We supply and fit forearm prostheses, and we need a powered artificial hand to go on the sockets we build.
The wearers have lost one hand below the elbow. They use the prosthesis all day and set it with the other hand.

1. A right hand of adult size 7 3/4 (palm girth 197 mm), with four fingers and a thumb, to be worn under a stretch cosmetic glove.
2. Palm no wider than 100 mm without the thumb and no thicker than 50 mm. No more than 265 mm from the coupling's end to the open middle fingertip.
3. Mass of 480 g at most, coupling included.
4. It plugs into the common quick-disconnect wrist, 34 mm across the ball cage, with a four-way coaxial contact: 12 V at 2 A at most, and a CAN pair that brings a single open/close command. Nothing else may sit in the socket.
5. Grip of 90 N, measured 40 mm from the knuckles. Full closing within 1.5 s.
6. The fingers settle on uneven objects by themselves, and a grasp holds without current.
7. It carries a 5 kg bag on hooked fingers with the arm hanging.
8. The thumb can be set for a lateral, a power and a fine grip. It survives a 100 N knock on its pad.
9. The wrist flexes by hand at least 60° each way and locks in several positions, straight included, against 5 N m. Left free, it returns to straight with the hand held level.
10. Dust, crumbs and sweat stay out. It needn't survive immersion.
11. 100 hands a year. This is a premium product: cost counts after weight and function. Our workshop must be able to renew wearing parts with hand tools.

---

## What 90 N asks of one command

A grip of 90 N at 40 mm from the knuckles is 3.6 N m, shared by four fingers. The bag is 49 N, or 12.3 N a finger. The wrist lock sees 5 N m, and a knock on the thumb about 6.5 N m round its swivel. There is one command and 24 W, so the hand itself has to fit the fingers to the object.

| Choice | Taken | Weighed | Why it loses |
|---|---|---|---|
| Sharing the grip | One motor, cable differential | One rigid bar that closes all fingers | Where an object is 10 mm thicker under one finger, the others stop short of it |
| | | A motor in each digit | One command can't steer five; each needs its own sensing, driver and back-stop |
| Motor position | Along the palm, carriages beside it | Across the palm, behind the carriages | 25 + 13.2 = 38.2 mm deep; the shells leave 40 − 2.4 = 37.6 mm |
| Holding a grasp | Reducer with back-stop | Holding current | 1.9² A² × 1.6 Ω = 5.8 W of heat in the motor |
| Wrist lock | Toothed bolt | Friction clamp | 5 N m / (2 × 13 mm × 0.15) = 1,280 N of clamping |

Lengthwise, the motor and the two carriages overlap in depth and take 32.6 mm together.

## One cable through five digits

The lead cable runs from the drum round a corner pulley, over a pulley on the first carriage, across the palm, over one on the second carriage and on to the thumb. Each carriage pulls a follower cable whose ends close two fingers. When one finger meets the object, the cable goes on closing the others.

- **Torque available:** 34 mN m × 43 × 0.7 = 1.0 N m at 2 A. The driver chops the motor's current at 1.9 A, because the electronics take up to 0.06 A of the 2 A allowed.
- **Cable pull:** 1.0 N m / 6 mm = 167 N at 2 A, so 167 × 0.95 = 159 N at the limit, and the same in each finger's tendon. The braid breaks at 1,000 N.
- **Pulleys:** a half turn loads one with 2 × 159 = 318 N. Needle roller pulleys rated at 700 N static carry it.
- **Speed:** 840° of drum at 700°/s takes 1.20 s from rest; from the open stops it is 1,000°, or 1.43 s.

The drum has a helical groove of 0.9 mm pitch, so the cable lies in one layer and the lever stays at 6 mm. An 18:62 gear pair turns the encoder magnet 290° over the drum's 1,000° of working travel, so position is absolute from power-up.

## Fingers that rest curled

Each finger has two joints, on 2 mm pins in PTFE-lined bushes. The tendon passes behind fixed pins on the palm side. Its arm at a large knuckle is 6.6 mm when open, about 9 mm in mid-travel and 6.7 mm at the closed stop. That stop lies at 84°, because at 90° the arm would be only 4.2 mm. Summed over four fingers, the open position needs 3,600 / 24.9 = 145 N of the 159 N at a limit of 1.9 A, which leaves 9 % for friction and the return springs.

A return cable on the back ends on a compression spring in the fingertip. It lies on cores set off the pivots, so its arm grows as a joint bends, both joints share the pull, and the finger rests curled.

## Three places for the thumb

The thumb's bracket swivels to +18°, 0° and −27°. A sprung, hardened pin stands in one of three straight-walled seats and is pressed through the soft cover to release it. The lead cable passes a roller on the swivel axis, so the whole 45° changes its length by only 0.79 × 2.65 = 2.1 mm.

## A wrist that locks or gives

The bolt engages one of five notches, 35° apart, in each cheek of the yoke. At 11.75 mm radius, 5 N m puts 213 N on each cheek, or 41 MPa over 2.5 × 2.1 mm; 7075-T6 yields near 500. The bolt's thin web is twisted to 213 × 2.78 / (0.22 × 2.9 × 2.35²) = 168 MPa, little for hardened 420.

For the free wrist, one torsion spring sits preloaded between two levers. Either direction winds it tighter, from 0.32 N m to 0.71 N m at the stops. The wire then sees 32 × 712 / (π × 1.8³) = 1,240 MPa; music wire bears about 1,400.

## Materials and processes at a hundred a year

| Pieces | Material | Process, and what it asks |
|---|---|---|
| Frame, knuckle bar, thumb base, finger links | Aluminium 6061-T6 | Milled, anodised; inside corners take the cutter's radius |
| Yoke, carriages, thumb bracket | Aluminium 7075-T6 | Milled, hard anodised for sliding and notch pressure |
| Wrist base, drum | Aluminium 7075-T6 | Turned, then milled or drilled, hard anodised |
| Lock bolt, index plate | Stainless 420 | Laser-cut, machined, hardened, ground |
| Idler keepers | Aluminium 6061-T6 | Laser-cut, drilled, reamed |
| Pinion, encoder wheel | Brass; aluminium 7075-T6 | Hobbed; teeth open at both ends |
| Ferrules, plungers | Brass | Turned |
| Spring arbor, gear housing | Acetal | Turned; milled |
| Shells, thumb tip, buttons | PA12 | Powder printed; free curves and ribs without tooling |
| Wrist bellows, thumb cover | Silicone | Moulded apart, so each leaves its own core |
| Fingertip caps | NBR | Moulded |
| Centring levers | Aluminium 7075-T6 | Laser-cut, reamed, hard anodised |
| Springs | Spring steel | Coiled |

We buy the plug, gearmotor, pulleys, bushes, hardened pins, screws, encoder and connectors.

## Wires past a moving wrist

The supply cable is clipped to the wrist base and crosses at the end of the axle, so flexing only bends it. The motor board sits on the back of the frame beside the motor. Every hole on a cable's way passes its plug.

## Building and reopening it

1. Carriages, springs and rods go into the frame, then idlers and thumb bracket.
2. The yoke, gearmotor with drum and pinion, encoder and housing follow, then the board.
3. The fingers are built on the knuckle bar, which two screws hold.
4. The wrist base, with its wound-up spring, takes axle and bolt.
5. With the cables threaded, shells, thumb and silicone go on.

For service, the silicone unbuttons and four screws hold the shells. Tendon knots lie in open windows. The wrist axle slides out under one set screw, which gives access to the drum.

## Check against the brief

The model that follows still lacks three changes asked for below, the lighter parts, a release for the grasp and a balanced pinch; production waits for these, for the open sums and tests and for the buyer's answer on the palm.

| Need | Verdict |
|---|---|
| 1. Glove size | Missed: the shells are 87 mm wide and about 218 mm round, so a 197 mm glove must stretch about 11 %, to be tested. Question to the buyer: may the palm stay this large? |
| 2. Room | Met: palm 88 mm wide at most and 45 mm thick; 238 mm long |
| 3. Mass 480 g | Missed: estimated at 545 g, of which the gearmotor is 140 g. Frame, yoke and finger links must lose 65 g and whatever the grasp's release adds; whether their strength allows it has to be worked out |
| 4. Coupling and supply | Plug met: 34 mm, four contacts, electronics in the hand. Supply not shown yet: the motor's current is chopped at 1.9 A and the electronics draw up to 0.06 A, together 1.96 A; a motor limit of 2 A would overdraw the supply. The 0.04 A left is 2 % of the limit, so the scatter of shunt and comparator has to be worked out |
| 5. Grip 90 N | To be tested: 159 × 24.9 / 40 = 99 N or more before friction, up to the knuckles' closed stop at 84°. With a stop at 90° the last 4° would miss the need, down to about 63 N; the price is a looser fist. Friction and return springs, still to be summed, may take 9 N; beyond that the tendons' pins must stand further out |
| 5. Closing | Met by calculation, with little to spare: 1.43 s from fully open, 1.20 s from rest, at full-load speed all the way |
| 6. Settling, holding | Met by differential and back-stop |
| 7. Bag | Met by calculation with the handle in the bend of the fingers: 12.3 N × 35 mm / 6.6 mm = 65 N in a tendon at the worst angle, against 159 N when closing |
| 8. Three grips | Met for the settings; in the power grip the thumb closes past the fingers. A hard fine pinch still rolls |
| 8. Knock | To be tested: 430 N on the lock pin, 430 / (3.9 × 1.7) = 65 MPa in its seat; 100 × 60 / 5 = 1,200 N on the open stop's pin, or 158 MPa in the thumb base's 1.9 mm cheeks, where 6061-T6 yields at 276 |
| 9. Flexing, lock | Met by calculation: ±70° in five positions; the most loaded frame screw takes 5,000 / 15.4 = 325 N, and even soft A2-50 yields only at 710 N |
| 9. Return to straight | To be tested: about 0.45 kg at 70 mm needs 0.31 N m of the 0.32, without friction or glove; the preload must be worked out anew for the lightened hand |
| 10. Dirt | To be tested: the shells are open at the knuckles, where only the glove keeps dirt out; a seal there has to be designed if it doesn't |
| 11. Workshop service | Met for tendons and silicone; a new return cable also costs a new fingertip cap or thumb tip, since these are glued on. Bushes sit behind bonded pins; whether hand tools free them has to be tried |
| 11. Cost | Not costed |

Three weak spots remain open:

- The tendons rub on fixed pins and are knotted, so they are wearing parts. One that wears through drops the load, so a wear test must set when they are renewed.
- Thumb and index finger get the same pull on unequal arms. The thumb presses with 159 × 15.4 / 60 = 41 N and the index tip with about 19 N, so a hard pinch rolls toward the palm. The thumb's cable arm must shrink toward 15.4 × 19 / 41 = 7.1 mm, or the index finger's arms grow.
- The back-stop that holds a grasp also means that it can't be released without power. A wearer could stay locked to a handrail, so the hand needs a release by which the other hand slackens the lead cable; its place and weight have to be worked out.

design.py (build123d, millimetres) builds the pieces and their assembly, and ends with product, the parts list, where each made piece names the folder of its shop programs. Its other words: bodies: what moves as one, the first standing still; joins: how the copies of a body hold; joints: a tree, each at 0 in the pose drawn; stops: copies that meet at the end of a range; couples: gears, screws, belts and cables; followers: pushed along until they touch; springs: their two ends; cables: drawn only; order: each copy with the way it comes from, and how far; show: about six seconds of the product at work; stands: false if it is held, hung or bolted down; mounted: what a wall, door or bench holds; slings: cloth or cord fast to two bodies; bends: pressed aside as the other moves; part_of: the larger machine; yearly: how many are made in a year; spec: the ratings, loads, sizes and flows of such a product; drives: what moves each axis; tools: tool points with their payload; unit: two parts of one bought reducer or screw. Part 1 of 4:

FILE: design.py
"""Prosthetic hand, right, size 7 3/4: one motor closes five digits through a cable differential, on a lockable flexing wrist."""
import functools
import math
from collections import defaultdict, namedtuple

from build123d import *


# x points out of the palm, y toward the thumb, z toward the fingertips. All that lies above the wrist base leans toward the little finger.
WRIST_Z, LEAN, LEAN_Z = 46.6, 4, 49
HAND = Pos(0, 0, LEAN_Z) * Rot(LEAN, 0, 0) * Pos(0, 0, -LEAN_Z)
X, Y, Z = Vector(1, 0, 0), Vector(0, 1, 0), Vector(0, 0, 1)
ON_BASE = (Align.CENTER, Align.CENTER, Align.MIN)
PITCH = {2: 0.4, 2.5: 0.45, 3: 0.5}
PRESS, RUN, BOND = -0.02, 0.03, 0.05  # on a hole's diameter: pressed pin, running pin, bonded pin
SLIP = 0.01  # the hole that a pin passes on its way to the one in which it is pressed

# Plug: the common prosthetic quick-disconnect, 34 across its ball cage
PLUG_R, PLUG_TOP, PLUG_FLANGE_R, PLUG_BALLS = 17.2, 24, 20, 20
RING_TEETH, RING_NUB, PLUG_SIDE_HOLE = 24, (19.5, 2.4, 2), (19.6, 2.2)  # the black ring's ratchet and its nub: reach, width, height; the hole in the neck: z, diameter
PLUG_SCREW_R, PLUG_SCREW_ANGLES, PLUG_SCREW_SEAT, PLUG_SCREW_ROOM = 16.5, (30, 150, 210, 330), 27, 4.8

# Wrist
BASE_R, BASE_BOTTOM, BASE_RIM, BASE_TOP, BASE_BOSS_R, BASE_FLOOR = 22, 23, 27.5, 29, 18.5, 30.6
BASE_HOLLOW_R, BASE_HOLLOW_TOP = 13.5, 28
LUG_IN, LUG_OUT, LUG_R, LUG_FOOT, LUG_KNEE = 11.8, 15.8, 5, 6.5, 37
CHEEK_IN, CHEEK_OUT, CHEEK_R, AXLE_D = 16, 18.5, 13, 4
WRIST_RANGE, WRIST_STEP = 70, 35
CHEEK_WINDOW, CHEEK_WINDOW_Z = (17, 6), 54
NOTCH_R, NOTCH_WIDTH, HORN_R = 10.5, 3.05, 14.6  # the lock's five notches in each cheek, and the horns that end the wrist's range
BOLT_T, BOLT_HEIGHT, BOLT_WEB, BOLT_PLAY, LOCK_TRAVEL = 2.9, 5.2, 2.35, 0.1, 3.6
BOLT_LEAD_IN, BOLT_TAB = 0.5, 3.5  # on both flanks of each tooth; height of the ends that carry the buttons
BOLT_FACES, BOLT_PIN, DIMPLE_D = (-22.3, 20.2), (2, 12), 1.9  # where the buttons sit; the pin that takes the lock's spring and ends the bolt's travel
BUTTON_D, BUTTON_T, BUTTON_SOCKET, BUTTON_RISE = 10, 2.2, 1.4, 1.6
LOCK_BOSS, LOCK_BOSS_END, LOCK_BOSS_TOP, LOCK_DETENT_Y = (1.7, 10.8), 6.7, 36, 4.2  # holds the bolt's spring and its detent: x from and to
LOCK_SPRING, LOCK_SPRING_X, LOCK_POCKET_D = (2.6, 0.3, 11.1), 8.3, 2.8  # spring: outside, wire, fitted length
COIL_R, COIL_WIRE, COIL_PITCH, COIL_LEG, COIL_SLOPE, COIL_PRELOAD = 5.8, 1.8, 1.9, 10, 25, 58  # the legs slope down from the coil's top; preload in degrees
COIL_TURNS, ARBOR_D, ARBOR_BORE = 9 + 2 * COIL_SLOPE / 360, 8.8, 4.1
LEVER_T, LEVER_PLAY, LEVER_HUB, LEVER_NOSE, LEVER_TAIL = 2, 0.1, 4, (7, 12.7), 6.7  # nose: x from and to
LEVER_PIN, LEVER_STOP_R, LEG_ARM = (2, 6), 5.8, 8  # one pin takes a leg of the coil, this far along it; one in the lug stops the lever
BALL_D, DETENT_SPRING = 2.4, (2.3, 0.35, 4.6)
BASE_WAY, BASE_WAY_D, SUPPLY_D = (-6.5, 0), 11, 2.4  # the supply cable's way, which its plug passes
CLIP_AT, CLIP_SIZE = (-9, 9.4), (4.6, 4, 0.8)  # the cable's clip: eye to screw, width, thickness

# Drive
MOTOR_X, MOTOR_Y, MOTOR_D, MOTOR_LENGTH, REDUCER_LENGTH, RATIO = -7, -4, 25, 42, 24, 43
BRIDGE_BOTTOM, BRIDGE_TOP = 62, 65
MOTOR_FACE = BRIDGE_TOP + REDUCER_LENGTH
PILOT_D, SHAFT_D, SHAFT_END_D, DRUM_PIN, REDUCER_SCREW_R = 12, 4, 3, 1.5, 9.5
DRUM_D, DRUM_CREST_D, DRUM_BOTTOM, DRUM_WIDTH, DRUM_PIN_Z, DRUM_Z = 12, 11.8, 56.9, 6.3, 61.7, 59.7  # on the cable's centre line; the height at which the cable is led away
DRUM_PITCH, DRUM_GROOVE, DRUM_ANCHOR_Z, DRUM_WRAP = 0.9, (0.4, 60), 61.4, 520  # groove: floor, angle; at rest it holds a dead turn and the 160 degrees to the open stops
DRUM_ROOM = (13.2, 63.4)  # in the yoke's bridge: diameter, top
KNOT_R, KNOT_D, KNOT_ROOM = 3.8, 2.2, 2.4  # where the lead cable's knot lies in the drum; pocket and room for a knot
MODULE, PINION_TEETH, WHEEL_TEETH, GEAR_Z, PINION_WIDTH, GEAR_WIDTH, BACKLASH = 0.3, 18, 62, 55.1, 1.9, 1.5, 0.05
GEAR_CENTRES, WHEEL_ANGLE = MODULE * (PINION_TEETH + WHEEL_TEETH) / 2, 42
WHEEL_HUB_D, WHEEL_HUB_TOP, WHEEL_STUB_D, WHEEL_STUB, WHEEL_PLAY, MAGNET_D, MAGNET_SEAT, MAGNET_T = 6, 3.4, 3, 1.4, 0.05, 4, 4.05, 1.5
HOUSING_BOTTOM, HOUSING_FLOOR, HOUSING_WALL, HOUSING_ROOMS, HOUSING_EAR = 53.6, 55, 1.3, (6.8, 9.9), 2.5  # the drum's room leaves the cable no space to climb
HOUSING_SCREWS, PINION_FLOOR, EXIT_FLOORS = [(7, -8.3), (-12, 7.5)], 54.6, (56.8, 59.5)
FRAME_SCREWS = [(9.6, -12.8), (9.6, 1.5), (-3, 12.5)]
BRIDGE_WAY, BRIDGE_WAY_D = (-10.5, 13), 6  # the encoder cable's way, which its plug passes
ENCODER_D, ENCODER_SEAT, REDUCER_SCREW_ANGLES = 10, 0.5, (60, 180, 300)  # the encoder's board and its seat; the reducer's screws stand clear of it

# Frame and differential
CORD, CABLE_X, FRAME_FACE, FRAME_BACK, FRAME_FRONT, LUG_FRONT = 0.8, 6.5, 5, -0.5, 13.1, 12.4
FRAME_TOP, FRAME_SHOULDER, FOOT_TOP, LUG_BACK, BAR_LUG_BACK, WAY_FLOOR = 137, 125.5, 70, -5.5, -12.3, 0.4
CRADLE_D, CRADLE_R, CRADLE_SLOT, CRADLE_WINDOW = 25.2, 13.6, 15, (84, 116)
FRAME_WAIST, FRAME_HEEL, FOOT_GAP = (84, 111), (25, 68.4), (7.6, -9.6, -1.7)  # from, to; where the heel is cut back: y, z; between the foot's screws: floor, from, to
FOOT_Y, WAY_FROM = (-15.5, 4.5), 99  # the foot's ends; where the way for the middle finger's tendon begins
CARRIAGE_Y, CARRIAGE_Z, CARRIAGE_SIZE, CARRIAGE_PINS, CARRIAGE_WEB = (-26.5, 15), 107.8, (13.2, 5, 14), 5, 1.6
ROD_D, ROD_OFFSET, POST_WIDTH, POST_HEIGHT, POST_Z, POST_CHAMFER = 2.5, 4.4, 4.8, 3, (69, 122.5), 1.5  # a carriage has 2 to spare above its stroke and 3.9 below
ROD_LENGTH, WELL = 56, 3.7  # half width of the wells in which the carriages run
CARRIAGE_SPRING = (4.5, 0.3, CARRIAGE_Z - CARRIAGE_SIZE[2] / 2 - POST_Z[0] - POST_HEIGHT)
PULLEY_R, PULLEY_WIDTH, CORNER_R, CORNER_YAW, CORNER_STRAND_Y, EAR_TOP = 3.5, 3, 4, 17, -27.3, 66.6
CROSS_Z, THUMB_CABLE_Z, IDLER_PASS = 74.6, 100, 7.8  # a carriage's upper pulley rises past the first idler at this distance
IDLER_PIN, KEEPER_T, KEEPER_R, THUMB_KEEPER_EDGE = 2, 1.5, 4.2, 2.7  # a keeper joins the pins of two idlers and shuts their cable in
KEEPER_PLAY = 0.2  # its second hole takes up the scatter of the pins' distance, and is filled with retaining compound
LEAD_OUT_Z, LEAD_OUT_BOSS = 134.8, (7.6, 4.4)  # a pin leads the ring finger's tendon out of its idler's plane; its boss: front, height
IDLERS = {"cross 1": (CARRIAGE_Y[0] + 2 * PULLEY_R, CROSS_Z), "cross 2": (CARRIAGE_Y[1] - 2 * PULLEY_R, CROSS_Z),
          "thumb 1": (CARRIAGE_Y[1] + 2 * PULLEY_R, CROSS_Z), "thumb 2": (23.4, THUMB_CABLE_Z - PULLEY_R),
          "ring 1": (CARRIAGE_Y[0] + IDLER_PASS, 121), "ring 2": (-14, 128), "index 1": (CARRIAGE_Y[1] + IDLER_PASS, 121), "index 2": (27.5, 128)}
BAR_WALL, BAR_CHAMFER = MOTOR_Y - CRADLE_R - 0.2, 1
BAR_TOP, BAR_STEP_TOP, BAR_SCREWS, BAR_LIGHTENING = 143, 132, [(-5.5, -24.5), (-5.5, 23.3)], ((-6.3, 0.5), 7.5)
SIDE_SCREW_X, SIDE_SCREWS, TAB_T, TAB_WIDTH = -3, [(-30.5, 80), (-35, 115.5)], 1.2, 7.5  # y of the frame's face, z
PALM_RIBS, RIB_T = [(-15, 81, 116), (5.5, 81, 135)], 1.4  # y, from, to
CROSS_RIBS, CROSS_RIB_X, BOSS_RIB_T = (83, 91, 99, 107, 115), 7.5, 4  # heights; their foot, clear of the motor; the rib to the screw
HEEL_SCREW, PALM_SCREW = (2.3, 29, 71), (20.5, 131.5)  # under the silicone
PALM_BOSS = [(FRAME_FACE, 6.2), (10, 9)]  # from x and diameter: it widens over the idlers' keeper

# Motor board, in its tray on the back of the frame
BOARD_Y, BOARD_Z, BOARD_SIZE, BOARD_R, BOARD_T, BOARD_HOLES = 22, 101, (20, 46), 2, 1.2, [(-6.8, -19.8), (-6.8, 19.8)]
TRAY_FLOOR, TRAY_RIM, TRAY_LEDGE, TRAY_SEAT = 0.8, 1, 0.6, 2
SUPPLY_SOCKET, MOTOR_SOCKET, ENCODER_SOCKET = (3.2, -18.2), (4.5, 18.2), (5.8, -8.2)

# Fingers: knuckle, turn about z, size, knuckle to middle joint, middle joint to cap, angles at rest
Finger = namedtuple("Finger", "name knuckle yaw k proximal distal bend curl")
LITTLE = 0.8  # the little finger is the others at this size
FINGERS = [Finger("index", (0, 33, 152), -15, 1, 31, 29, 5, 39), Finger("middle", (-6, 11.5, 154), -8, 1, 35, 32.5, 5, 42),
           Finger("ring", (-6, -10.5, 153), -1.5, 1, 31, 29, 9, 47), Finger("little", (1, -31.5, 140.5), 7.5, LITTLE, 26, 21.5, 2, 35)]
KNUCKLE_RANGE, MIDDLE_RANGE = (0, 84), (8, 98)  # past 84 the tendon's arm at the knuckle shrinks too far
TONGUE, FORK_PLAY, FORK_R, GROOVE, GROOVE_CUTTER = 7, 0.2, 4.5, 2.4, {1: 22, LITTLE: 18}
JOINT_PIN, GUIDE_PIN, SIDE_PIN, SIDE_PIN_Y, BUSH_D, BUSH_LENGTH = 2, 1.5, 1, 1.45, 3.5, 5  # wrapped bush to ISO 3547: housing H7, pin h6
LEAD_IN = 0.3
JOINT_HOLE = JOINT_PIN + 0.02  # reamed; retaining compound goes on the last of the pin to enter, clear of the bush
BLOCK_BASE, BLOCK_BACK, BLOCK_TOP, BLOCK_PIN, BLOCK_BACK_PINS, FERRULE_X = -11.5, -11, 7, (8.2, -6.5), -0.8, -8.3
# The return cable lies on cores that stand off the pivots. Its arm grows as a joint bends, so that both joints share the tendon's pull and the finger rests curled.
BLOCK_CORES, TONGUE_CORES = {1: ((-0.2, 2.2), 2.5), LITTLE: ((0.2, 1.2), 2.4)}, {1: ((0.7, 1.4), 1.9), LITTLE: ((0.5, 0.8), 1.7)}  # centre, radius
CORD_GAP = 1  # where a cable passes between a pin and a core
KNUCKLE_FLOOR, MIDDLE_FLOOR = (8.5, 0.22), (9.7, 0.58)  # floors of the forks: height over the pin, slope
PROXIMAL_OVALS, DISTAL_OVALS = ((1.5, 16.2, 18), (1.2, 14, 16.3)), ((0.9, 13.6, 16.5), (0.6, 10.8, 14.3))  # centre, thickness, width
TONGUE_R, STOP_R, STOP_ANGLE, STOP_NOTCH_R = 4.2, 5.7, 125, 1.5
PROXIMAL_PIN, TONGUE_PIN_Z, WAY_D, HOLLOW_X, HOLLOW_D = (7, 12), -5.1, {1: 2.5, LITTLE: 2.1}, 1.3, {1: 4.5, LITTLE: 3.6}
TENDON_WAY, RETURN_WAY, WAY_ENDS = (6.1, 5.2), (-3.9, -2.5), (6, 2.1)  # x below and above, slanted so that no edge touches a cable; where they begin, and end under the joint
DISTAL_PIN, WINDOW_WIDTHS, WINDOW_STEP, WINDOW_OVER, SIGHT_HOLE = (4.7, 9.9), (3.5, 6.6), 15, 2.2, (0.3, 2)
ANCHORS, WINDOW_FLOORS = {1: (4.2, 7, GUIDE_PIN), LITTLE: (3.5, 8, SIDE_PIN)}, {1: 2.55, LITTLE: 2.15}  # the tendon's anchor: x, how far below the cap, diameter; its turns lie sunk in the window
TENDON_KNOT, KNOT_LOOP = 13.3, [(0.8, 0, 0), (0.6, -1, -1), (0, -2.1, 0), (0.2, -1, 0.9), (-0.1, 0.9, -0.2), (0.5, 2, -0.6)]  # the knot lies across the wide part of the window
CAP_X, CAP_TILT, DISTAL_SIDE_PINS = 0.7, 7, {1: 18.6, LITTLE: 13.7}  # side pins: below the cap
BORES = {1: (4.6, -0.2, 1.5), LITTLE: (4.2, 0.1, 2)}  # for the return spring: diameter, and its shift and lean from the cap's axis
TENON_WALLS, TENON_LENGTHS = (0.5, 0.7), {1: 8, LITTLE: 6.6}  # walls: front and back, sides
RETURN_SPRINGS, SPRING_SEATS = {1: (4.4, 0.45, 22.6), LITTLE: (4, 0.4, 17.8)}, {1: 17.7, LITTLE: 12.4}  # seat: below the cap
PLUNGER_T, PLUNGER_NOSE, PLUNGER_PLAY, PLUNGER_ROOMS = 0.8, 1.5, 0.4, {1: 9.3, LITTLE: 8.8}  # the room in the cap ends 1.5 over the plunger of the open finger
FERRULE_THREAD, FERRULE_RELIEF, FERRULE_COLLAR, FERRULE_TAIL = (2.5, 5), (1.9, 0.9), (4, 1.2), (2.6, 2.5)  # diameter, length
FERRULE_KEY, FERRULE_OUT = 3.5, 1.5  # across the flats of its collar; how far it is screwed out in the middle of its adjustment
CAP_ROWS = [(0, -5.4, 5.3, 14.3), (3, -5, 5.2, 14.1), (6, -4.4, 5, 13.6), (10, -3.8, 4.6, 12.4), (13, -3.2, 4.1, 10.5), (15.5, -2.1, 3.2, 7.2), (16.7, -0.8, 2.1, 3.6), (17, 0.2, 1.1, 1.1)]

# Thumb
SWIVEL_Y, SWIVEL_D, SWIVEL_YAW, SWIVEL_LUGS, LUG_EDGES = 33, 3, 7, ((77.5, 83), (111, 115.5)), (29.5, 36)
LUG_BEVEL, LUG_ROOT = (0.7, 1.7), 27  # the lower lug's corner clears the shell, and its root reaches past the board's screw
GRIPS = (18, 0, -27)  # lateral, power and fine grip: the thumb presses on the index finger's flank, closes past the fingers, or meets the index finger's tip
ROLLER_D, ROLLER_WIDTH, STEER_PIN = 4.5, 3, (7, 2.1, -3.5)  # a pin steers the lead cable from the roller into the middle of its way
SWIVEL_X = CABLE_X + (ROLLER_D + CORD) / 2
BRACKET_T, BRACKET_PLAY, BRACKET_BACK, BRACKET_TAIL = 8, 0.1, 3.5, (7.6, 4)
INDEX_R, INDEX_SEAT, INDEX_SLOT, INDEX_TRAVEL, INDEX_SPRING = 15, 4, 2.2, 2.3, (4, 0.35, 5.7)  # the swivel's lock: three seats, joined by a slot
INDEX_SPIGOT, INDEX_HEAD, INDEX_COLLAR, INDEX_NECK, INDEX_BUTTON = (2.4, 3.9), (4.95, 5.5), (3.9, 2), (2, 2.7), (3.8, 6.8)  # its pin from the top: diameter, length
INDEX_PLATE, INDEX_RIM, INDEX_SPREADS, INDEX_WINDOW = (2, 6.4, 9.4), 3.4, (8.8, 14), (8.2, 4, -24, 8)  # plate: thickness, width and length of its tail; window: radius, width, from, to
INDEX_DOWEL, STOP_DOWEL, INDEX_KEY_X, INDEX_STOP_X = (3, 8), (4, 6), -6.5, 12  # one dowel keys the plate to the frame, one stops the bracket
THUMB_SPRING = (6, 0.9, 21.7)  # the thumb closes together with the fingers, so that their tips meet in the fine grip
THUMB_PIVOT, THUMB_LOBE, THUMB_ANGLE, THUMB_RANGE = (27, -13), 7, 46, (-10, 55)
THUMB_CORE = ((27.3, -12.5), 4.3)  # centre and radius, for the return cable
THUMB_STOP_R, THUMB_STOP_ANGLE, THUMB_ANCHOR = 5, 195, (-3.3, 22)
NOSE_ROLLER, NOSE_SLOT = (16, (BUSH_D + CORD) / 2), 3.2  # the lead cable leaves the bracket over a roller, in a slot that is open to the top
THUMB_WIDTH, THUMB_CHAMFER, THUMB_SLOT, THUMB_BASE, THUMB_SHOULDERS = 12, 0.8, 26, 30, (-4.8, 3.8)
THUMB_STEM, THUMB_STEM_Y, THUMB_BORE, THUMB_SEAT = (7.6, 23), 2.2, 6.2, 29
THUMB_HOLLOW = (4.4, 10.5, 7, 63)  # in the tip: y, size in x and y, top

# Travel from the pose at rest to a fist
FIST, CLOSE_THUMB, PINCH = (84, 94), 35, 0.53  # knuckle and middle joint; in the power grip the thumb then lies beside the index finger; at this part of the way their tips meet in the fine grip
THUMB_ARM, THUMB_RETURN = 15.4, math.radians(4.8)  # the lead cable's arm; return cable drawn in for each degree
CARRIAGE_RANGE, CORD_STRETCH = (-3.7, 17.7), 8  # between the fingers' stops; all cables together under full pull

# Skin. Rows: z, y from, y to, back, palm, x of the widest line, fullness of back and palm, hollow of the palm, knuckle ridges
SHELL_WALL, SILICONE, STRETCH, SEAM_X, SHELL_BOTTOM, CUFF_BOTTOM, BELLOWS_TOP = 1.2, 0.9, 0.025, 7, 60, 20.5, 67
PALM_ROWS = [(58, -29.8, 28.5, -21.8, 20, 0, 2.2, 2.3, 0, 0), (67, -34.2, 31.5, -22.4, 21, 1.5, 2.2, 2.8, 0, 0), (78, -37.5, 35, -22.4, 20.5, 2.5, 2.2, 3.2, 0, 0),
             (92, -41, 38, -22.5, 17.5, 3, 2.1, 4, 0.5, 0), (106, -43.7, 39.5, -22.7, 16.2, 3, 2.1, 4.5, 1, 0), (120, -46.5, 39.8, -23.5, 16.5, 3, 2.1, 5, 1.5, 0),
             (131, -48, 39, -23.5, 16.5, 3, 2.15, 5, 3, 0.6), (142, -47.5, 38.7, -22.8, 15, 3, 2.5, 4.5, 4, 2), (154, -46, 38, -20.5, 13.5, 3, 2.8, 4, 4, 2.5)]
KNUCKLE_PITCH, KNUCKLE_RIDGE_Y = 21.5, 4
BACK_RIM = [(-55, 133), (-47, 133.8), (-41, 136), (-24, 137.5), (-3, 139.5), (12, 141.3), (24, 144), (35, 147.5), (48, 150)]  # y, height at x = 0
PALM_RIM = [(-55, 133), (-47, 133.8), (-37, 135), (-31, 139), (-25, 143.7), (-14, 145.4), (8, 147.4), (24, 147.7), (35, 148), (48, 149)]
RIM_SLOPE = -0.45
PANEL, PANEL_DEPTH = [(-22, 80.5, 2), (2.5, 80.5, 2), (2.5, 119.5, 2), (-28, 119.5, 2), (-27, 100, 60)], 0.3  # the name panel on the back: corners in y and z
HEEL_GROOVE, HEEL_GROOVE_DEPTH, HEEL_RING = (61.4, 63.6), 0.8, (64.6, 0.6)  # the bellows' collar snaps into it; a ring backs it: top, thickness
HEEL_TOP = 72  # where the palm shell ends under the ball of the thumb
CUFF_SLEEVE, CUFF_FLOOR = 1.4, 22  # the cuff is hollow round the sleeve that grips the wrist base
CUFF_ROWS = [(CUFF_BOTTOM, -24.7, 28.2, -26.2, 27.5, 0.6, 2, 2, 0, 0), (CUFF_FLOOR, -25.5, 29, -27, 28.3, 0.6, 2, 2, 0, 0), (31, -25.3, 29, -26.3, 27.7, 0.6, 2, 2, 0, 0),
             (39, -26.3, 29.2, -25.3, 25.8, 0.3, 2.1, 2.1, 0, 0), (46, -27.7, 29.3, -23.7, 24.5, 0.3, 2.2, 2.2, 0, 0), (53, -29, 29.5, -22.7, 23, 0.3, 2.2, 2.2, 0, 0)]
FOLD_Z, FOLD_PITCH, FOLDS, FOLD_DEPTH, FOLD_WALL = 35, 7.15, 4, (3.8, 0.9), 1.2  # depth: front and back, sides
# Rows of the thumb's cover: x and z of its upper edge, x and z of its lower edge, y from, y to
THUMB_ROWS = [(6, 127.5, 10, 68.5, 1.5, 35.5), (15, 125, 19, 69, 4, 41.2), (26, 119.5, 31, 71.5, 9, 44.3), (35, 116.7, 41, 77.5, 13.5, 45.2), (43, 116.5, 49, 84.5, 18.5, 45.5),
              (49, 118, 56, 93.5, 22.5, 45.2), (54, 121, 64.5, 105, 25.5, 45.2), (60, 126, 74, 113.8, 28.5, 45.3), (65, 132.3, 80.3, 119.2, 30.5, 45.8),
              (71.5, 137.3, 85.3, 124.7, 32.7, 46.3), (77.5, 140, 88.3, 129.6, 35.7, 46.3), (83, 140.3, 89.2, 134.3, 39.2, 45.5), (85.6, 139.4, 88.4, 136.8, 41.2, 44.3)]
THUMB_FOLDS, THUMB_FOLD_DEPTH, THUMB_WALL, THUMB_STRETCH, THUMB_TIP_FROM = (2, 6, 4), 2.2, 1, 0.3, 63  # folds: from row, to row, how many; the hard tip: from so far along
FLAP, THENAR_WINDOW = ((19, 23, 98), 29, 39), ((22.5, 27, 97), 23.5, 27)  # round the ball of the thumb: centre, radius, half height
PALM_SWEEP, BACK_SWEEP = ((-17, 68), (-8.9, 72.8), (-5.6, 82)), ((-13, 68), (-7.2, 72.3), (-5, 80))  # the flap's edge sweeps out into the collar: in y and z, in x and z
NAIL, NAIL_TURN, NAIL_DEPTH = (4.3, 60.5, 8.5, 11), 35, 0.3  # on the thumb: y, z, width, length
PALM_STUDS, SIDE_STUDS = [(6.5, 74.5), (-0.8, 87), (-1.8, 103), (5.2, 116), (24, 130)], [(-1.8, 98), (3.6, 117)]  # they button the flap into the shells: y and z, x and z
STUD_NECK, STUD_HEAD = 2.4, (3.8, 1.2)


def polar(r, angle, centre=(0, 0)):
    return centre[0] + r * math.cos(math.radians(angle)), centre[1] + r * math.sin(math.radians(angle))


def tangent(point, r, sense):
    """Where a line from the point touches a circle about the origin."""
    return polar(r, math.degrees(math.atan2(point[1], point[0]) + sense * math.acos(min(r / math.hypot(*point), 1))))


def sized(k, *points):
    return [tuple(k * v for v in point) for point in points]


def toward(at, along):
    """A place whose z points along."""
    return Plane(origin=at, z_dir=along).location


def spot(place, *point):
    return (place * Pos(*point)).position


def way(place, direction):
    return spot(place, *direction) - place.position


def side(x, z, y=0):
    return Vector(x, y, z)


WHEEL_XY = polar(GEAR_CENTRES, WHEEL_ANGLE, (MOTOR_X, MOTOR_Y))
REDUCER_SCREWS = [polar(REDUCER_SCREW_R, WHEEL_ANGLE + angle) for angle in REDUCER_SCREW_ANGLES]  # about the motor's axis
PLUG_SCREWS = [polar(PLUG_SCREW_R, angle) for angle in PLUG_SCREW_ANGLES]
RODS = [(CABLE_X + s * ROD_OFFSET, y) for y in CARRIAGE_Y for s in (-1, 1)]
CORNER = Pos(CABLE_X, CORNER_STRAND_Y, DRUM_Z + CORNER_R) * Rot(0, 0, CORNER_YAW) * Pos(0, CORNER_R, 0) * Rot(0, 90, 0)
BRACKET = Pos(SWIVEL_X, SWIVEL_Y, THUMB_CABLE_Z) * Rot(0, 0, SWIVEL_YAW)
THUMB = BRACKET * Pos(side(*THUMB_PIVOT)) * Rot(0, THUMB_ANGLE, 0)
INDEX_PLACE = Pos(SWIVEL_X, SWIVEL_Y, SWIVEL_LUGS[0][1])
TRAY = Plane(origin=(FRAME_BACK, BOARD_Y, BOARD_Z), x_dir=-Y, z_dir=-X).location
BOARD = TRAY * Pos(0, 0, TRAY_SEAT)


# ---------------------------------------------------------------- holes, shared with the drill jigs
Bore = namedtuple("Bore", "at along d depth kind sink", defaults=("drill", 0))  # kind: drill, ream or tap; sink: countersink's diameter


def pilot(bore):
    """Diameter and depth of the drill that goes first."""
    if bore.kind == "tap":
        return round(bore.d - PITCH[bore.d], 2), bore.depth + 2 * PITCH[bore.d]
    return (round(bore.d - 0.2, 1), bore.depth + 0.6) if bore.kind == "ream" else (bore.d, bore.depth)


def drill(bores):
    """Cuts the holes into the part being built, each with its drill's point."""
    tools = []
    for bore in bores:
        d, depth = pilot(bore)
        mouth = [(bore.sink / 2 + 0.01, -0.01), (bore.d / 2, (bore.sink - bore.d) / 2)] if bore.sink else [(bore.d / 2, -0.01)]
        steps = [(bore.d / 2, bore.depth)] + [(d / 2, bore.depth), (d / 2, depth)] * (bore.kind != "drill")
        section = Face(Wire.make_polygon([side(*p) for p in [(0, -0.01), *mouth, *steps, (0, depth + 0.3 * d)]]))
        tools.append(toward(bore.at, bore.along) * Solid.revolve(section, 360, Axis.Z))
    for tool in tools:
        add(tool, mode=Mode.SUBTRACT)


def across(x, z, d, reach, kind="drill"):
    """A hole along y, right through a piece that reaches so far to each side."""
    return Bore(side(x, z, reach), -Y, d, 2 * reach, kind)


def bush_seat(x, z, reach):
    """The housing of a bush, with its lead-in."""
    return Bore(side(x, z, reach), -Y, BUSH_D, 2 * reach + 0.5, "ream", BUSH_D + 2 * LEAD_IN)


def turned(*profile):
    """The solid that a profile of (radius, z) makes about z."""
    with BuildPart() as part:
        with BuildSketch(Plane.XZ):
            Polygon(*profile, align=None)
        revolve(axis=Axis.Z)
    return part.part


def pad(xs, ys, zs, mode=Mode.ADD):
    """A block between these limits, in the part being built."""
    with Locations((min(xs), min(ys), min(zs))):
        Box(*(abs(b - a) for a, b in (xs, ys, zs)), align=Align.MIN, mode=mode)


def rounded(plane, *corners):
    """A sketch through corners (u, v), or (u, v, radius)."""
    with BuildSketch(plane) as sketch:
        points = [corner[:2] for corner in corners]
        clockwise = sum(a[0] * b[1] - a[1] * b[0] for a, b in zip(points, points[1:] + points[:1])) < 0
        Polygon(*(points[::-1] if clockwise else points), align=None)
        for u, v, radius in (corner for corner in corners if len(corner) == 3):
            fillet(sketch.vertices().sort_by_distance((u, v, 0))[0], radius)
    return sketch.sketch


def swept_disc(centre, core, disc, start, end):
    """What a slitting saw of that diameter takes as it goes round a core from one angle to another."""
    with BuildSketch(Plane.XZ) as sketch:
        with BuildLine(mode=Mode.PRIVATE) as path:
            CenterArc(centre, core + disc / 2, start, end - start)
        with BuildLine():
            ends = [polar(core + reach, angle, centre) for angle in (start, end) for reach in (0, disc)]
            ThreePointArc(ends[0], polar(core, (start + end) / 2, centre), ends[2])
            ThreePointArc(ends[2], polar(disc / 2, end + 90, tuple(path.line @ 1)), ends[3])
            ThreePointArc(ends[3], polar(core + disc, (start + end) / 2, centre), ends[1])
            ThreePointArc(ends[1], polar(disc / 2, start - 90, tuple(path.line @ 0)), ends[0])
        make_face()
    return sketch.sketch


# ---------------------------------------------------------------- skin
def between(rows, at, keys=None):
    """The row at a place, on curves that pass through the given rows and never overshoot them."""
    keys = keys or [row[0] for row in rows]
    rates = [[(v - u) / (q - p) for u, v in zip(a, b)] for a, b, p, q in zip(rows, rows[1:], keys, keys[1:])]
    slopes = [rates[0], *([2 * p * q / (p + q) if p * q > 0 else 0 for p, q in zip(a, b)] for a, b in zip(rates, rates[1:])), rates[-1]]
    i = max(0, min(sum(key <= at for key in keys) - 1, len(rows) - 2))
    h = keys[i + 1] - keys[i]
    t = (at - keys[i]) / h
    return [(1 + 2 * t) * (1 - t) ** 2 * a + t * (1 - t) ** 2 * h * p + t * t * (3 - 2 * t) * b + t * t * (t - 1) * h * q
            for a, b, p, q in zip(rows[i], rows[i + 1], slopes[i], slopes[i + 1])]


def steps(first, last, count):
    return [first + (last - first) * i / count for i in range(count + 1)]


def closed_spline(points):
    return Wire([Edge.make_spline(points, periodic=True, parameters=list(range(len(points) + 1)))])


def girth(row, grow=0.0, count=32):
    """The outline of palm or wrist at one row, grown outward."""
    z, y0, y1, back, palm, widest, n_back, n_palm, hollow, ridges = row

    def point(turn):
        c, s = math.cos(turn), math.sin(turn)
        n = n_palm if c > 0 else n_back
        r = (abs(c) ** n + abs(s) ** n) ** (-1 / n)
        y = (y0 + y1) / 2 + (y1 - y0) / 2 * r * s
        if c > 0:
            return Vector(widest + (palm - widest - hollow * math.cos(r * s * math.pi / 2) ** 2) * r * c, y, z)
        return Vector(widest + (widest - back - ridges * math.sin((y - KNUCKLE_RIDGE_Y) * math.pi / KNUCKLE_PITCH) ** 2) * r * c, y, z)

    turns = [math.radians(135 + 360 * (i + 0.5) / count) for i in range(count)]
    return closed_spline([point(t) + (point(t + 0.05) - point(t - 0.05)).cross(Z).normalized() * grow for t in turns])


@functools.cache
def palm_body(grow=0.0):
    over = 0.3 * grow  # no two skins end in one plane
    return Solid.make_loft([girth(between(PALM_ROWS, z), grow) for z in steps(PALM_ROWS[0][0] + over, PALM_ROWS[-1][0] - over, 14)])


def wrist_row(z):
    """The bellows' outside: a cuff, folds that are deep in front and behind, and a collar on the heel of the hand."""
    collar = [[v + SILICONE * s for v, s in zip(between(PALM_ROWS, h), (0, -1, 1, -1, 1, 0, 0, 0, 0, 0))] for h in (SHELL_BOTTOM, 63.5, BELLOWS_TOP + 1)]
    row, phase = between(CUFF_ROWS + collar, z), (z - FOLD_Z) / FOLD_PITCH
    dip = math.cos(math.pi * phase) ** 4 if -0.5 < phase < FOLDS - 0.5 else 0
    deep, shallow = (depth * dip for depth in FOLD_DEPTH)
    return [z, row[1] + shallow, row[2] - shallow, row[3] + deep, row[4] - deep, *row[5:]]


@functools.cache
def wrist_body(inside=False):
    if not inside:
        return Solid.make_loft([girth(wrist_row(z), count=20) for z in steps(CUFF_BOTTOM, BELLOWS_TOP, 52)])
    return Solid.make_loft([girth(wrist_row(z), -FOLD_WALL, 20) for z in steps(CUFF_BOTTOM + 0.5, BELLOWS_TOP + 0.8, 52)])


THUMB_RUN = [sum(math.dist(a, b) / math.sqrt(2) for a, b in zip(THUMB_ROWS[:i], THUMB_ROWS[1:])) for i in range(len(THUMB_ROWS))]


def thumb_ring(at, wall=0.0):
    x0, z0, x1, z1, y0, y1 = between(THUMB_ROWS, at, THUMB_RUN)
    first, last = (THUMB_RUN[i] for i in THUMB_FOLDS[:2])
    dip = THUMB_FOLD_DEPTH * math.sin(math.pi * THUMB_FOLDS[2] * (at - first) / (last - first)) ** 2 if first < at < last else 0
    centre, up = Vector((x0 + x1) / 2, (y0 + y1) / 2, (z0 + z1) / 2), Vector(x0 - x1, 0, z0 - z1) / 2
    turns = [2 * math.pi * i / 12 for i in range(12)]
    shrink = [wall + dip * (0.55 + 0.45 * math.cos(t - 0.7)) for t in turns]
    return closed_spline([centre - Y * ((y1 - y0) / 2 - s) * math.cos(t) + up.normalized() * (up.length - s) * math.sin(t) for t, s in zip(turns, shrink)])


@functools.cache
def thumb_body(wall=0.0, start=-1):
    if not wall:
        return Solid.make_loft([thumb_ring(at) for at in steps(0, THUMB_RUN[-1], 64)])
    return Solid.make_loft([thumb_ring(at, wall) for at in steps(-1, THUMB_RUN[-1] - 4.2, 60) if at >= start])


def thenar(centre, radius, half_height):
    """An egg round the ball of the thumb."""
    with BuildPart() as egg:
        with BuildSketch(Plane.XZ):
            Ellipse(radius, half_height)
            split(bisect_by=Plane.YZ)
        revolve(axis=Axis.Z)
    return Pos(centre) * egg.part


def ring_round(low, high, grow):
    """All that lies round the palm between two heights."""
    return Pos(0, 0, low) * Solid.make_cylinder(60, high - low) - palm_body(grow)


@functools.cache
def stud_places():
    """On the shells' outside, with z pointing in."""
    rays = [Axis((0, y, z), X) for y, z in PALM_STUDS] + [Axis((x, 0, z), Y) for x, z in SIDE_STUDS]
    hits = [max(palm_body().find_intersection_points(ray), key=lambda hit: hit[0].dot(ray.direction)) for ray in rays]
    return [toward(point, -normal) for point, normal in hits]


@functools.cache
def hollow_palm():
    """Both shells in one, open at the wrist and round the thumb."""
    with BuildPart() as part:
        add(palm_body())
        add(palm_body(-SHELL_WALL) - ring_round(SHELL_BOTTOM - 1, HEEL_RING[0], -SHELL_WALL - HEEL_RING[1]), mode=Mode.SUBTRACT)
        split(bisect_by=Plane.XY.offset(SHELL_BOTTOM), keep=Keep.TOP)
        add(ring_round(*HEEL_GROOVE, -HEEL_GROOVE_DEPTH), mode=Mode.SUBTRACT)
        add(thenar(*THENAR_WINDOW), mode=Mode.SUBTRACT)
        with Locations(*stud_places()):
            Cylinder(STUD_NECK / 2, 4, mode=Mode.SUBTRACT)
        with Locations(HAND * Pos(CORNER.position) * Rot(0, 90, 0)):  # relief for the corner pulley
            Cylinder(CORNER_R + 1, 2 * PULLEY_WIDTH, mode=Mode.SUBTRACT)
    return part.part


def above(rim):
    """All that lies over a shell's rim at the knuckles."""
    with BuildPart() as part:
        with BuildSketch(Plane.YZ.offset(-40)):
            with BuildLine():
                edge = Spline(*[(y, z - 40 * RIM_SLOPE) for y, z in rim])
                Polyline(edge @ 1, (rim[-1][0], 210), (rim[0][0], 210), edge @ 0)
            make_face()
        extrude(amount=80, dir=(1, 0, RIM_SLOPE))
    return part.part


def boss(at, along, d):
    """A post from a face of the frame out into the shell's wall."""
    return (HAND * toward(at, along) * Solid.make_cylinder(d / 2, 20)) & palm_body(-SHELL_WALL / 2)


def screw_seat(at, along, depth):
    """Cuts the way for an M2 screw that bears at this depth over a face of the frame."""
    with Locations(HAND * toward(at, along)):
        Cylinder(1.15, 40, mode=Mode.SUBTRACT)
        with Locations((0, 0, depth)):
            Cylinder(2.1, 20, align=ON_BASE, mode=Mode.SUBTRACT)


SHELL_SCREWS = [(Vector(SIDE_SCREW_X, y - TAB_T, z), -Y, 1) for y, z in SIDE_SCREWS] + [(Vector(*HEEL_SCREW), Y, 2.2), (Vector(FRAME_FACE, *PALM_SCREW), X, 2.2)]


def make_back_shell():
    with BuildPart() as part:
        add(hollow_palm())
        split(bisect_by=Plane.YZ.offset(SEAM_X - 0.1), keep=Keep.BOTTOM)
        add(above(BACK_RIM), mode=Mode.SUBTRACT)
        with BuildPart(mode=Mode.SUBTRACT):  # name panel
            extrude(rounded(Plane.YZ.offset(-10), *PANEL), amount=-20)
            add(palm_body(-PANEL_DEPTH), mode=Mode.SUBTRACT)
        for at, along, depth in SHELL_SCREWS[:3]:
            add(boss(at, along, 6.5))
            screw_seat(at, along, depth)
    return part.part


def make_palm_shell():
    with BuildPart() as part:
        add(hollow_palm())
        split(bisect_by=Plane.YZ.offset(SEAM_X + 0.1), keep=Keep.TOP)
        add(above(PALM_RIM), mode=Mode.SUBTRACT)
        pad((0, 25), (THENAR_WINDOW[0][1], 45), (HEEL_TOP, THENAR_WINDOW[0][2]), Mode.SUBTRACT)
        for y, z in SIDE_SCREWS:  # tabs that lie under the back shell's screws
            with BuildPart(mode=Mode.PRIVATE) as tab:
                pad((SIDE_SCREW_X - 2.5, 20), (y, y - TAB_T), (z - TAB_WIDTH / 2, z + TAB_WIDTH / 2))
                pad((SEAM_X + 1, 20), (y - 0.3, y - 10), (z - TAB_WIDTH / 2 + 0.5, z + TAB_WIDTH / 2 - 0.5))
                drill([Bore(Vector(SIDE_SCREW_X, y, z), -Y, 2.3, 3)])
            add((HAND * tab.part) & palm_body(-SHELL_WALL / 2))
        with BuildPart(mode=Mode.PRIVATE) as ribs:  # they lead a grasp's force into the frame
            for y, low, high in PALM_RIBS:
                pad((FRAME_FACE, 25), (y - RIB_T / 2, y + RIB_T / 2), (low, high))
            rails = [rib[0] for rib in PALM_RIBS]
            for ys, z, t in (*((rails, z, RIB_T) for z in CROSS_RIBS), ((rails[1], PALM_SCREW[0]), PALM_SCREW[1], BOSS_RIB_T)):
                pad((CROSS_RIB_X, 25), ys, (z - t / 2, z + t / 2))
        add((HAND * ribs.part) & palm_body(-SHELL_WALL / 2))
        for x, d in PALM_BOSS:
            add(boss(Vector(x, *PALM_SCREW), X, d))
        screw_seat(*SHELL_SCREWS[3])
    return part.part


def wrist_room():
    """The inside of the bellows. Its cuff grips the wrist base under the base's rim; its collar is stretched over the heel, with a rib in the heel's groove."""
    grip = BASE_R * (1 - STRETCH)
    with BuildPart() as room:
        add(wrist_body(True))
        split(bisect_by=Plane.XY.offset(CUFF_FLOOR), keep=Keep.TOP)
        with Locations((0, 0, CUFF_BOTTOM)):
            Cylinder(grip + CUFF_SLEEVE, BASE_RIM - CUFF_BOTTOM, align=ON_BASE, mode=Mode.SUBTRACT)
        with Locations((0, 0, CUFF_BOTTOM - 1)):
            Cylinder(grip, BASE_RIM - CUFF_BOTTOM + 1.5, align=ON_BASE)
        add(ring_round(HEEL_GROOVE[0], HEEL_GROOVE[1] - 0.2, SILICONE - FOLD_WALL - HEEL_GROOVE_DEPTH), mode=Mode.SUBTRACT)
    return room.part


def make_wrist_bellows():  # moulded apart from the thumb's cover
    with BuildPart() as part:
        add(wrist_body())
        add(wrist_room(), mode=Mode.SUBTRACT)
    return part.part


def sweep_out(plane, arc, depth):
    """The corner between flap and collar."""
    with BuildPart() as part:
        with BuildSketch(plane):
            with BuildLine():
                ThreePointArc(*arc)
                Polyline(arc[2], (arc[2][0], 95), (8, 95), (8, SHELL_BOTTOM), (arc[0][0], SHELL_BOTTOM), arc[0])
            make_face()
        extrude(amount=depth)
    return part.part


@functools.cache
def thumb_outside():
    """The thumb's cone with its nail, and the flap that lies round it on the shells."""
    with BuildPart() as part:
        add(thenar(*FLAP))
        add(sweep_out(Plane.YZ.offset(SEAM_X + 1), PALM_SWEEP, 25))
        add(sweep_out(Plane.XZ.offset(-15), BACK_SWEEP, -30))
        add(palm_body(SILICONE), mode=Mode.INTERSECT)
        split(bisect_by=Plane.XY.offset(BELLOWS_TOP + 0.1), keep=Keep.TOP)
        add(thumb_body())
        with BuildPart(mode=Mode.SUBTRACT):
            with BuildSketch(Plane(HAND * THUMB * Pos(0, *NAIL[:2]) * Rot(0, 0, NAIL_TURN) * Plane.YZ.location)):
                RectangleRounded(*NAIL[2:], 3)
            extrude(amount=15)
            add(thumb_body(NAIL_DEPTH, THUMB_TIP_FROM), mode=Mode.SUBTRACT)
    return part.part


def studs():
    neck, (head, height) = STUD_NECK / 2, STUD_HEAD
    stud = turned((0, -0.4), (neck, -0.4), (neck, SHELL_WALL), (head / 2, SHELL_WALL), (head / 2, SHELL_WALL + 0.4), (neck - 0.2, SHELL_WALL + height), (0, SHELL_WALL + height))
    return [place * stud for place in stud_places()]


def make_thumb_cover():
    with BuildPart() as part:
        add(thumb_outside())
        add(palm_body(), mode=Mode.SUBTRACT)
        add(thumb_body(THUMB_WALL), mode=Mode.SUBTRACT)
        add(studs())
    return part.part


def make_thumb_tip():
    with BuildPart() as part:
        add((HAND * THUMB).inverse() * thumb_body(THUMB_WALL - THUMB_STRETCH, THUMB_TIP_FROM))
        with Locations((0, THUMB_STEM_Y, THUMB_BASE - 1)):  # socket for the stem
            Box(THUMB_STEM[0] + 0.3, THUMB_STEM[0] + 0.3, THUMB_STEM[1] + 2, align=ON_BASE, mode=Mode.SUBTRACT)
        with BuildSketch(Plane.XY.offset(THUMB_BASE + THUMB_STEM[1])), Locations((0, THUMB_HOLLOW[0])):  # the return cable's knot lies in its hollow
            RectangleRounded(*THUMB_HOLLOW[1:3], 3)
        extrude(amount=THUMB_HOLLOW[3] - THUMB_BASE - THUMB_STEM[1], taper=5, mode=Mode.SUBTRACT)
    return part.part


# ---------------------------------------------------------------- fingers
def block_frame(f):
    return Pos(*f.knuckle) * Rot(0, 0, f.yaw)


def proximal_frame(f):
    return block_frame(f) * Rot(0, f.bend, 0)


def distal_frame(f):
    return proximal_frame(f) * Pos(0, 0, f.proximal) * Rot(0, f.curl, 0)


def cap_seat(length, k):
    """Where the cap sits on a distal phalanx."""
    return Pos(CAP_X * k, 0, length) * Rot(0, CAP_TILT, 0)


def spring_bore(k):
    """The return spring's axis, from the cap's seat; it leans away behind the tendon's anchor."""
    return Pos(BORES[k][1], 0, 0) * Rot(0, BORES[k][2], 0)


def oval(ovals, length, k, z):
    """Centre, half thickness and half width of a phalanx at z."""
    centre, thickness, width = (k * (a + (b - a) * z / length) for a, b in zip(*ovals))
    return centre, thickness / 2, width / 2


def cone(ovals, length, k):
    with BuildPart() as part:
        for z in (-8, length + 8):
            centre, half_thickness, half_width = oval(ovals, length, k, z)
            with BuildSketch(Plane.XY.offset(z)), Locations((centre, 0)):
                Ellipse(half_thickness, half_width)
        loft(ruled=True)
    return part.part


def fork_floor(floor, k):
    """Two points on the floor of a fork, beyond the finger's back and front."""
    return sized(k, *((x, floor[0] + floor[1] * x) for x in (-10, 13)))


def cut_fork(floor, k):
    back, front = fork_floor(floor, k)
    extrude(rounded(Plane.XZ, back, (back[0], -9), (front[0], -9), front), amount=(TONGUE * k + FORK_PLAY) / 2, both=True, mode=Mode.SUBTRACT)


def groove_width(k):
    return round(GROOVE * k + 0.05, 1)


def side_pins(x, z, k, along, depth):
    """Holes for a pair of pins that keep a cable in the middle."""
    return [Bore(Vector(x, s * SIDE_PIN_Y * k, z), along, SIDE_PIN + BOND, depth) for s in (-1, 1)]


BLOCK_GROOVE, TONGUE_GROOVE, THUMB_GROOVE = (0, 180), (5, 180), (-100, 40)  # from and to, in degrees


def block_front(k):
    return (KNUCKLE_FLOOR[0] - KNUCKLE_FLOOR[1] * BLOCK_PIN[1]) * k


def block_pins(k):
    """The guide pins of tendon and return cable."""
    centre, r = BLOCK_CORES[k]
    return [*sized(k, BLOCK_PIN), polar(r + CORD_GAP + GUIDE_PIN / 2, 185, centre)]


def block_cross_holes(k):
    return [bush_seat(0, 0, TONGUE * k / 2), *(across(*at, GUIDE_PIN + BOND, TONGUE * k / 2 + 0.5) for at in block_pins(k))]


def block_holes(k):
    base = BLOCK_BASE * k
    return [Bore(side(0, base), Z, 2.5, 5.6 * k + 0.4, "tap"), Bore(side(FERRULE_X * k, base), Z, 2.5, FERRULE_THREAD[1] + 0.7, "tap"),
            *side_pins(block_front(k), base + 2 * k, k, -X, 4.2), *side_pins(BLOCK_BACK * k, BLOCK_BACK_PINS * k, k, X, 4.2)]


def knuckle_block(k):
    """Its top is the stop for the open finger, its slanted front for the closed one."""
    with BuildPart() as part:
        with BuildSketch(Plane.XZ):
            with BuildLine():
                front, top = block_front(k), BLOCK_TOP * k
                short = 90 - KNUCKLE_RANGE[1]  # the front lies where the fork's floor arrives at the end of the knuckle's range
                slope_top = polar(KNUCKLE_FLOOR[0] * k, short)
                slope_foot = (front, slope_top[1] - (front - slope_top[0]) / math.tan(math.atan(KNUCKLE_FLOOR[1]) + math.radians(short)))
                Polyline((BLOCK_BACK * k, 2.5 * k), (BLOCK_BACK * k, BLOCK_BASE * k), (front, BLOCK_BASE * k), slope_foot, slope_top, polar(top, 35))
                stop = sized(k, *((x, KNUCKLE_FLOOR[0] + KNUCKLE_FLOOR[1] * x) for x in (-3, BLOCK_BACK + 4.5)))
                RadiusArc(polar(top, 35), tangent(stop[0], top, -1), -top)
                Polyline(tangent(stop[0], top, -1), *stop)
                RadiusArc(stop[1], (BLOCK_BACK * k, 2.5 * k), -5.5 * k)
            make_face()
        extrude(amount=TONGUE * k / 2, both=True)
        centre, r = BLOCK_CORES[k]
        extrude(swept_disc(centre, r, GROOVE_CUTTER[k], *BLOCK_GROOVE), amount=groove_width(k) / 2, both=True, mode=Mode.SUBTRACT)
        pad((centre[0] + r, 15), (-groove_width(k) / 2, groove_width(k) / 2), (-15, centre[1]), Mode.SUBTRACT)
        drill(block_cross_holes(k) + block_holes(k))
    return part.part


def tongue_pin(length, k):
    """Stands just so far forward that the tendon passes between it and the back of its way."""
    return TENDON_WAY[1] * k - WAY_D[k] / 2 + CORD_GAP + GUIDE_PIN / 2, length + TONGUE_PIN_Z * k


def tongue_core(length, k):
    (x, z), r = TONGUE_CORES[k]
    return (x, length + z), r


def proximal_cross_holes(length, k):
    reach = PROXIMAL_OVALS[0][2] * k / 2 + 0.5
    return [across(0, 0, JOINT_HOLE, reach, "ream"), bush_seat(0, length, TONGUE * k / 2),
            across(*sized(k, PROXIMAL_PIN)[0], GUIDE_PIN + BOND, reach), across(*tongue_pin(length, k), GUIDE_PIN + BOND, TONGUE * k / 2 + 0.5)]


def side_pin_heights(length, k):
    return 14.5 * k, length - 10.5 * k


def proximal_holes(length, k):
    ends = [(side(low * k, WAY_ENDS[0] * k), side(high * k, length - WAY_ENDS[1])) for low, high in (TENDON_WAY, RETURN_WAY)]
    ways = [Bore(a, (b - a).normalized(), WAY_D[k], round((b - a).length, 1)) for a, b in ends]
    hollow = Bore(side(HOLLOW_X * k, WAY_ENDS[0] * k), Z, HOLLOW_D[k], length - 13.5 * k)
    return [hollow, *ways] + [hole for z in side_pin_heights(length, k) for hole in side_pins(-7 * k, z, k, X, 17 * k)]

def proximal_phalanx(length, k):
    """An oval cone with a fork below and a grooved tongue above, whose horn stops the open middle joint."""
    up = lambda *points: [(x, z + length) for x, z in sized(k, *points)]
    notch_angle = STOP_ANGLE - MIDDLE_RANGE[0] - math.degrees((STOP_NOTCH_R * k - GUIDE_PIN / 2) / (STOP_R * k))
    notch = polar(STOP_R, notch_angle)
    with BuildPart() as part:
        add(cone(PROXIMAL_OVALS, length, k))
        with BuildSketch(Plane.XZ):
            with BuildLine():
                heel = sized(k, polar(FORK_R, 188), (0, -FORK_R), polar(FORK_R, -21))
                crown = up(polar(TONGUE_R, 35), polar(TONGUE_R, 70), polar(TONGUE_R, notch_angle))
                horn = up(polar(STOP_NOTCH_R, 220, notch), polar(STOP_NOTCH_R, 170, notch))
                ThreePointArc(*heel)
                Polyline(heel[2], *sized(k, (11.2, 16.5)), *up((11.2, -8.6)), crown[0])
                ThreePointArc(*crown)
                ThreePointArc(crown[2], *horn)
                Polyline(horn[1], *up((-8, 3.2)), *sized(k, (-8, 24)), heel[0])
            make_face()
        extrude(amount=12, both=True, mode=Mode.INTERSECT)
        with BuildSketch(Plane.XZ.offset(TONGUE * k / 2), Plane.XZ.offset(-TONGUE * k / 2 - 8)):  # shoulders beside the tongue
            with BuildLine():
                seat = up(polar(FORK_R + 0.4, 212), polar(FORK_R + 0.4, 225), polar(FORK_R + 0.4, 237))
                ThreePointArc(*seat)
                Polyline(seat[2], *up((12, -13.6), (12, 9), (-9, 9), (-9, -2.6)), seat[0])
            make_face()
        extrude(amount=8, mode=Mode.SUBTRACT)
        cut_fork(KNUCKLE_FLOOR, k)
        extrude(swept_disc(*tongue_core(length, k), GROOVE_CUTTER[k], *TONGUE_GROOVE), amount=groove_width(k) / 2, both=True, mode=Mode.SUBTRACT)
        drill(proximal_cross_holes(length, k) + proximal_holes(length, k))
    return part.part


def distal_pins(length, k):
    """The stop pin, the pin that guides the tendon and stops the closed joint, and the tendon's anchor."""
    return [*sized(k, polar(STOP_R, STOP_ANGLE), DISTAL_PIN), (ANCHORS[k][0], length - ANCHORS[k][1])]


def distal_cross_holes(length, k):
    reach = DISTAL_OVALS[0][2] * k / 2 + 0.5
    sight = SIGHT_HOLE[0] * k, length - SPRING_SEATS[k] + SIGHT_HOLE[1]  # shows the return spring on its seat
    stop, guide, anchor = distal_pins(length, k)
    return [across(0, 0, JOINT_HOLE, reach, "ream"), *(across(*at, GUIDE_PIN + BOND, reach) for at in (stop, guide, sight)), across(*anchor, ANCHORS[k][2] + BOND, reach)]


def distal_holes(length, k):
    axis, top = cap_seat(length, k) * spring_bore(k), TENON_LENGTHS[k] + 0.1
    down = way(axis, -Z)
    return [Bore(spot(axis, 0, 0, top), down, BORES[k][0], top + SPRING_SEATS[k]), Bore(spot(axis, 0, 0, 1 - SPRING_SEATS[k]), down, WAY_D[k], length - SPRING_SEATS[k] - 5 * k),
            *side_pins(-5.6 * k, length - DISTAL_SIDE_PINS[k], k, X, 4.4)]


def tendon_window(length, k):
    """From, to and width of the stepped window: the tendon turns round its anchor in the narrow part, and its knot lies in the wide one."""
    return [(9 * k, top, width * k) for top, width in zip((length - ANCHORS[k][1] + WINDOW_OVER, WINDOW_STEP * k), WINDOW_WIDTHS)]


def distal_phalanx(length, k):
    with BuildPart() as part:
        add(cone(DISTAL_OVALS, length, k))
        with BuildSketch(Plane.XZ):
            with BuildLine():
                heel = sized(k, polar(FORK_R, 184), (0, -FORK_R), polar(FORK_R, -28))
                ThreePointArc(*heel)
                Polyline(heel[2], *sized(k, (9.5, 8.3), (9.5, 50), (-6, 50), (-6, 24)), heel[0])
            make_face()
        extrude(amount=12, both=True, mode=Mode.INTERSECT)
        split(bisect_by=Plane(cap_seat(length, k)), keep=Keep.BOTTOM)
        add(cap_seat(length, k) * tenon(k))
        cut_fork(MIDDLE_FLOOR, k)
        with BuildSketch(Plane.YZ.offset(WINDOW_FLOORS[k])):
            for (first, last, width), corner in zip(tendon_window(length, k), (1.1, 2 * k)):
                with Locations((0, (first + last) / 2)):
                    RectangleRounded(width, last - first, corner)
        extrude(amount=6, mode=Mode.SUBTRACT)
        drill(distal_cross_holes(length, k) + distal_holes(length, k))
    return part.part


def tenon_width(k):
    return BORES[k][0] + 2 * TENON_WALLS[1] * k


def tenon(k, play=0.0, longer=0.0):
    """Carries the cap; its back follows the spring's bore."""
    top, half = TENON_LENGTHS[k] + longer, BORES[k][0] / 2 + TENON_WALLS[0] + play
    low, high = (spot(spring_bore(k), 0, 0, z).X for z in (0, top))
    with BuildPart() as part:
        extrude(rounded(Plane.XZ, (low - half, 0), (high + half, 0), (high + half, top), (high - half, top)), amount=tenon_width(k) / 2 + play, both=True)
    return part.part


def cap_outside(k):
    with BuildPart() as part:
        for z, back, front, width in sized(k, *(between(CAP_ROWS, at, list(range(len(CAP_ROWS)))) for at in steps(0, len(CAP_ROWS) - 1, 14))):
            with BuildSketch(Plane.XY.offset(z)), Locations(((back + front) / 2, 0)):
                with BuildLine():
                    Spline(*[((front - back) / 2 * math.cos(t), width / 2 * math.sin(t)) for t in steps(0, 2 * math.pi, 16)[:-1]], periodic=True)
                outline = make_face(mode=Mode.PRIVATE)
                add(outline)
        loft()
        with BuildSketch(Plane.XZ):  # the nail
            with BuildLine():
                nail = ThreePointArc(*sized(k, (-5.2, 4.2), (-3.2, 9.5), (-1.5, 18)))
                Polyline(nail @ 1, *sized(k, (-8, 18), (-8, 4.2)), nail @ 0)
            make_face()
        extrude(amount=9, both=True, mode=Mode.SUBTRACT)
    return part.part


def tip_cap(k):
    with BuildPart() as part:
        add(cap_outside(k))
        add(tenon(k, 0.05, 0.3), mode=Mode.SUBTRACT)
        with Locations((spot(spring_bore(k), 0, 0, TENON_LENGTHS[k]).X, 0)):  # room for the plunger and for the return cable's knot
            Cylinder(BORES[k][0] / 2, PLUNGER_ROOMS[k], align=ON_BASE, mode=Mode.SUBTRACT)
            Cylinder(KNOT_D / 2 + 0.2, PLUNGER_ROOMS[k] + KNOT_ROOM, align=ON_BASE, mode=Mode.SUBTRACT)
    return part.part


def make_knuckle_block():
    return knuckle_block(1)


def make_little_block():
    return knuckle_block(LITTLE)


def make_proximal_phalanx():
    return proximal_phalanx(FINGERS[0].proximal, 1)


def make_middle_proximal():
    return proximal_phalanx(FINGERS[1].proximal, 1)


def make_little_proximal():
    return proximal_phalanx(FINGERS[3].proximal, LITTLE)


def make_distal_phalanx():
    return distal_phalanx(FINGERS[0].distal, 1)


def make_middle_distal():
    return distal_phalanx(FINGERS[1].distal, 1)


def make_little_distal():
    return distal_phalanx(FINGERS[3].distal, LITTLE)


def make_tip_cap():
    return tip_cap(1)


def make_little_cap():
    return tip_cap(LITTLE)


def plunger_diameters(spring):
    """Of head and nose."""
    return spring[0], spring[0] - 2 * spring[1] - PLUNGER_PLAY


def plunger(spring):
    """Sits on the far end of a return spring; the return cable is knotted behind it."""
    r, nose = (d / 2 for d in plunger_diameters(spring))
    return turned((0.5, -PLUNGER_NOSE), (nose - 0.2, -PLUNGER_NOSE), (nose, 0.2 - PLUNGER_NOSE), (nose, 0), (r, 0), (r, PLUNGER_T - 0.2), (r - 0.2, PLUNGER_T), (0.5, PLUNGER_T))


def make_plunger():
    return plunger(RETURN_SPRINGS[1])


def make_little_plunger():
    return plunger(RETURN_SPRINGS[LITTLE])


def make_thumb_plunger():
    return plunger(THUMB_SPRING)


def make_ferrule():
    """The return cable's adjuster, in the back of a knuckle block: the cable is knotted behind its tail, and screwing it out raises the spring's preload.
    Low-strength thread-locker holds the setting, and gives way to the spanner."""
    (thread_d, thread), (collar_d, collar), (tail_d, tail), (relief_d, relief) = FERRULE_THREAD, FERRULE_COLLAR, FERRULE_TAIL, FERRULE_RELIEF
    with BuildPart() as part:
        add(turned((0.5, -collar - tail), (tail_d / 2, -collar - tail), (tail_d / 2, -collar), (collar_d / 2, -collar), (collar_d / 2, 0),
                   (relief_d / 2, 0), (relief_d / 2, relief), (thread_d / 2, relief), (thread_d / 2, thread - 0.3), (thread_d / 2 - 0.3, thread), (0.5, thread)))
        with BuildSketch():
            RegularPolygon(FERRULE_KEY / 2, 6, major_radius=False)
        extrude(amount=10, both=True, mode=Mode.INTERSECT)
    return part.part


def coil(outside, wire, length):
    return turned((outside / 2 - wire, 0), (outside / 2, 0), (outside / 2, length), (outside / 2 - wire, length))


def make_return_spring():
    return coil(*RETURN_SPRINGS[1])
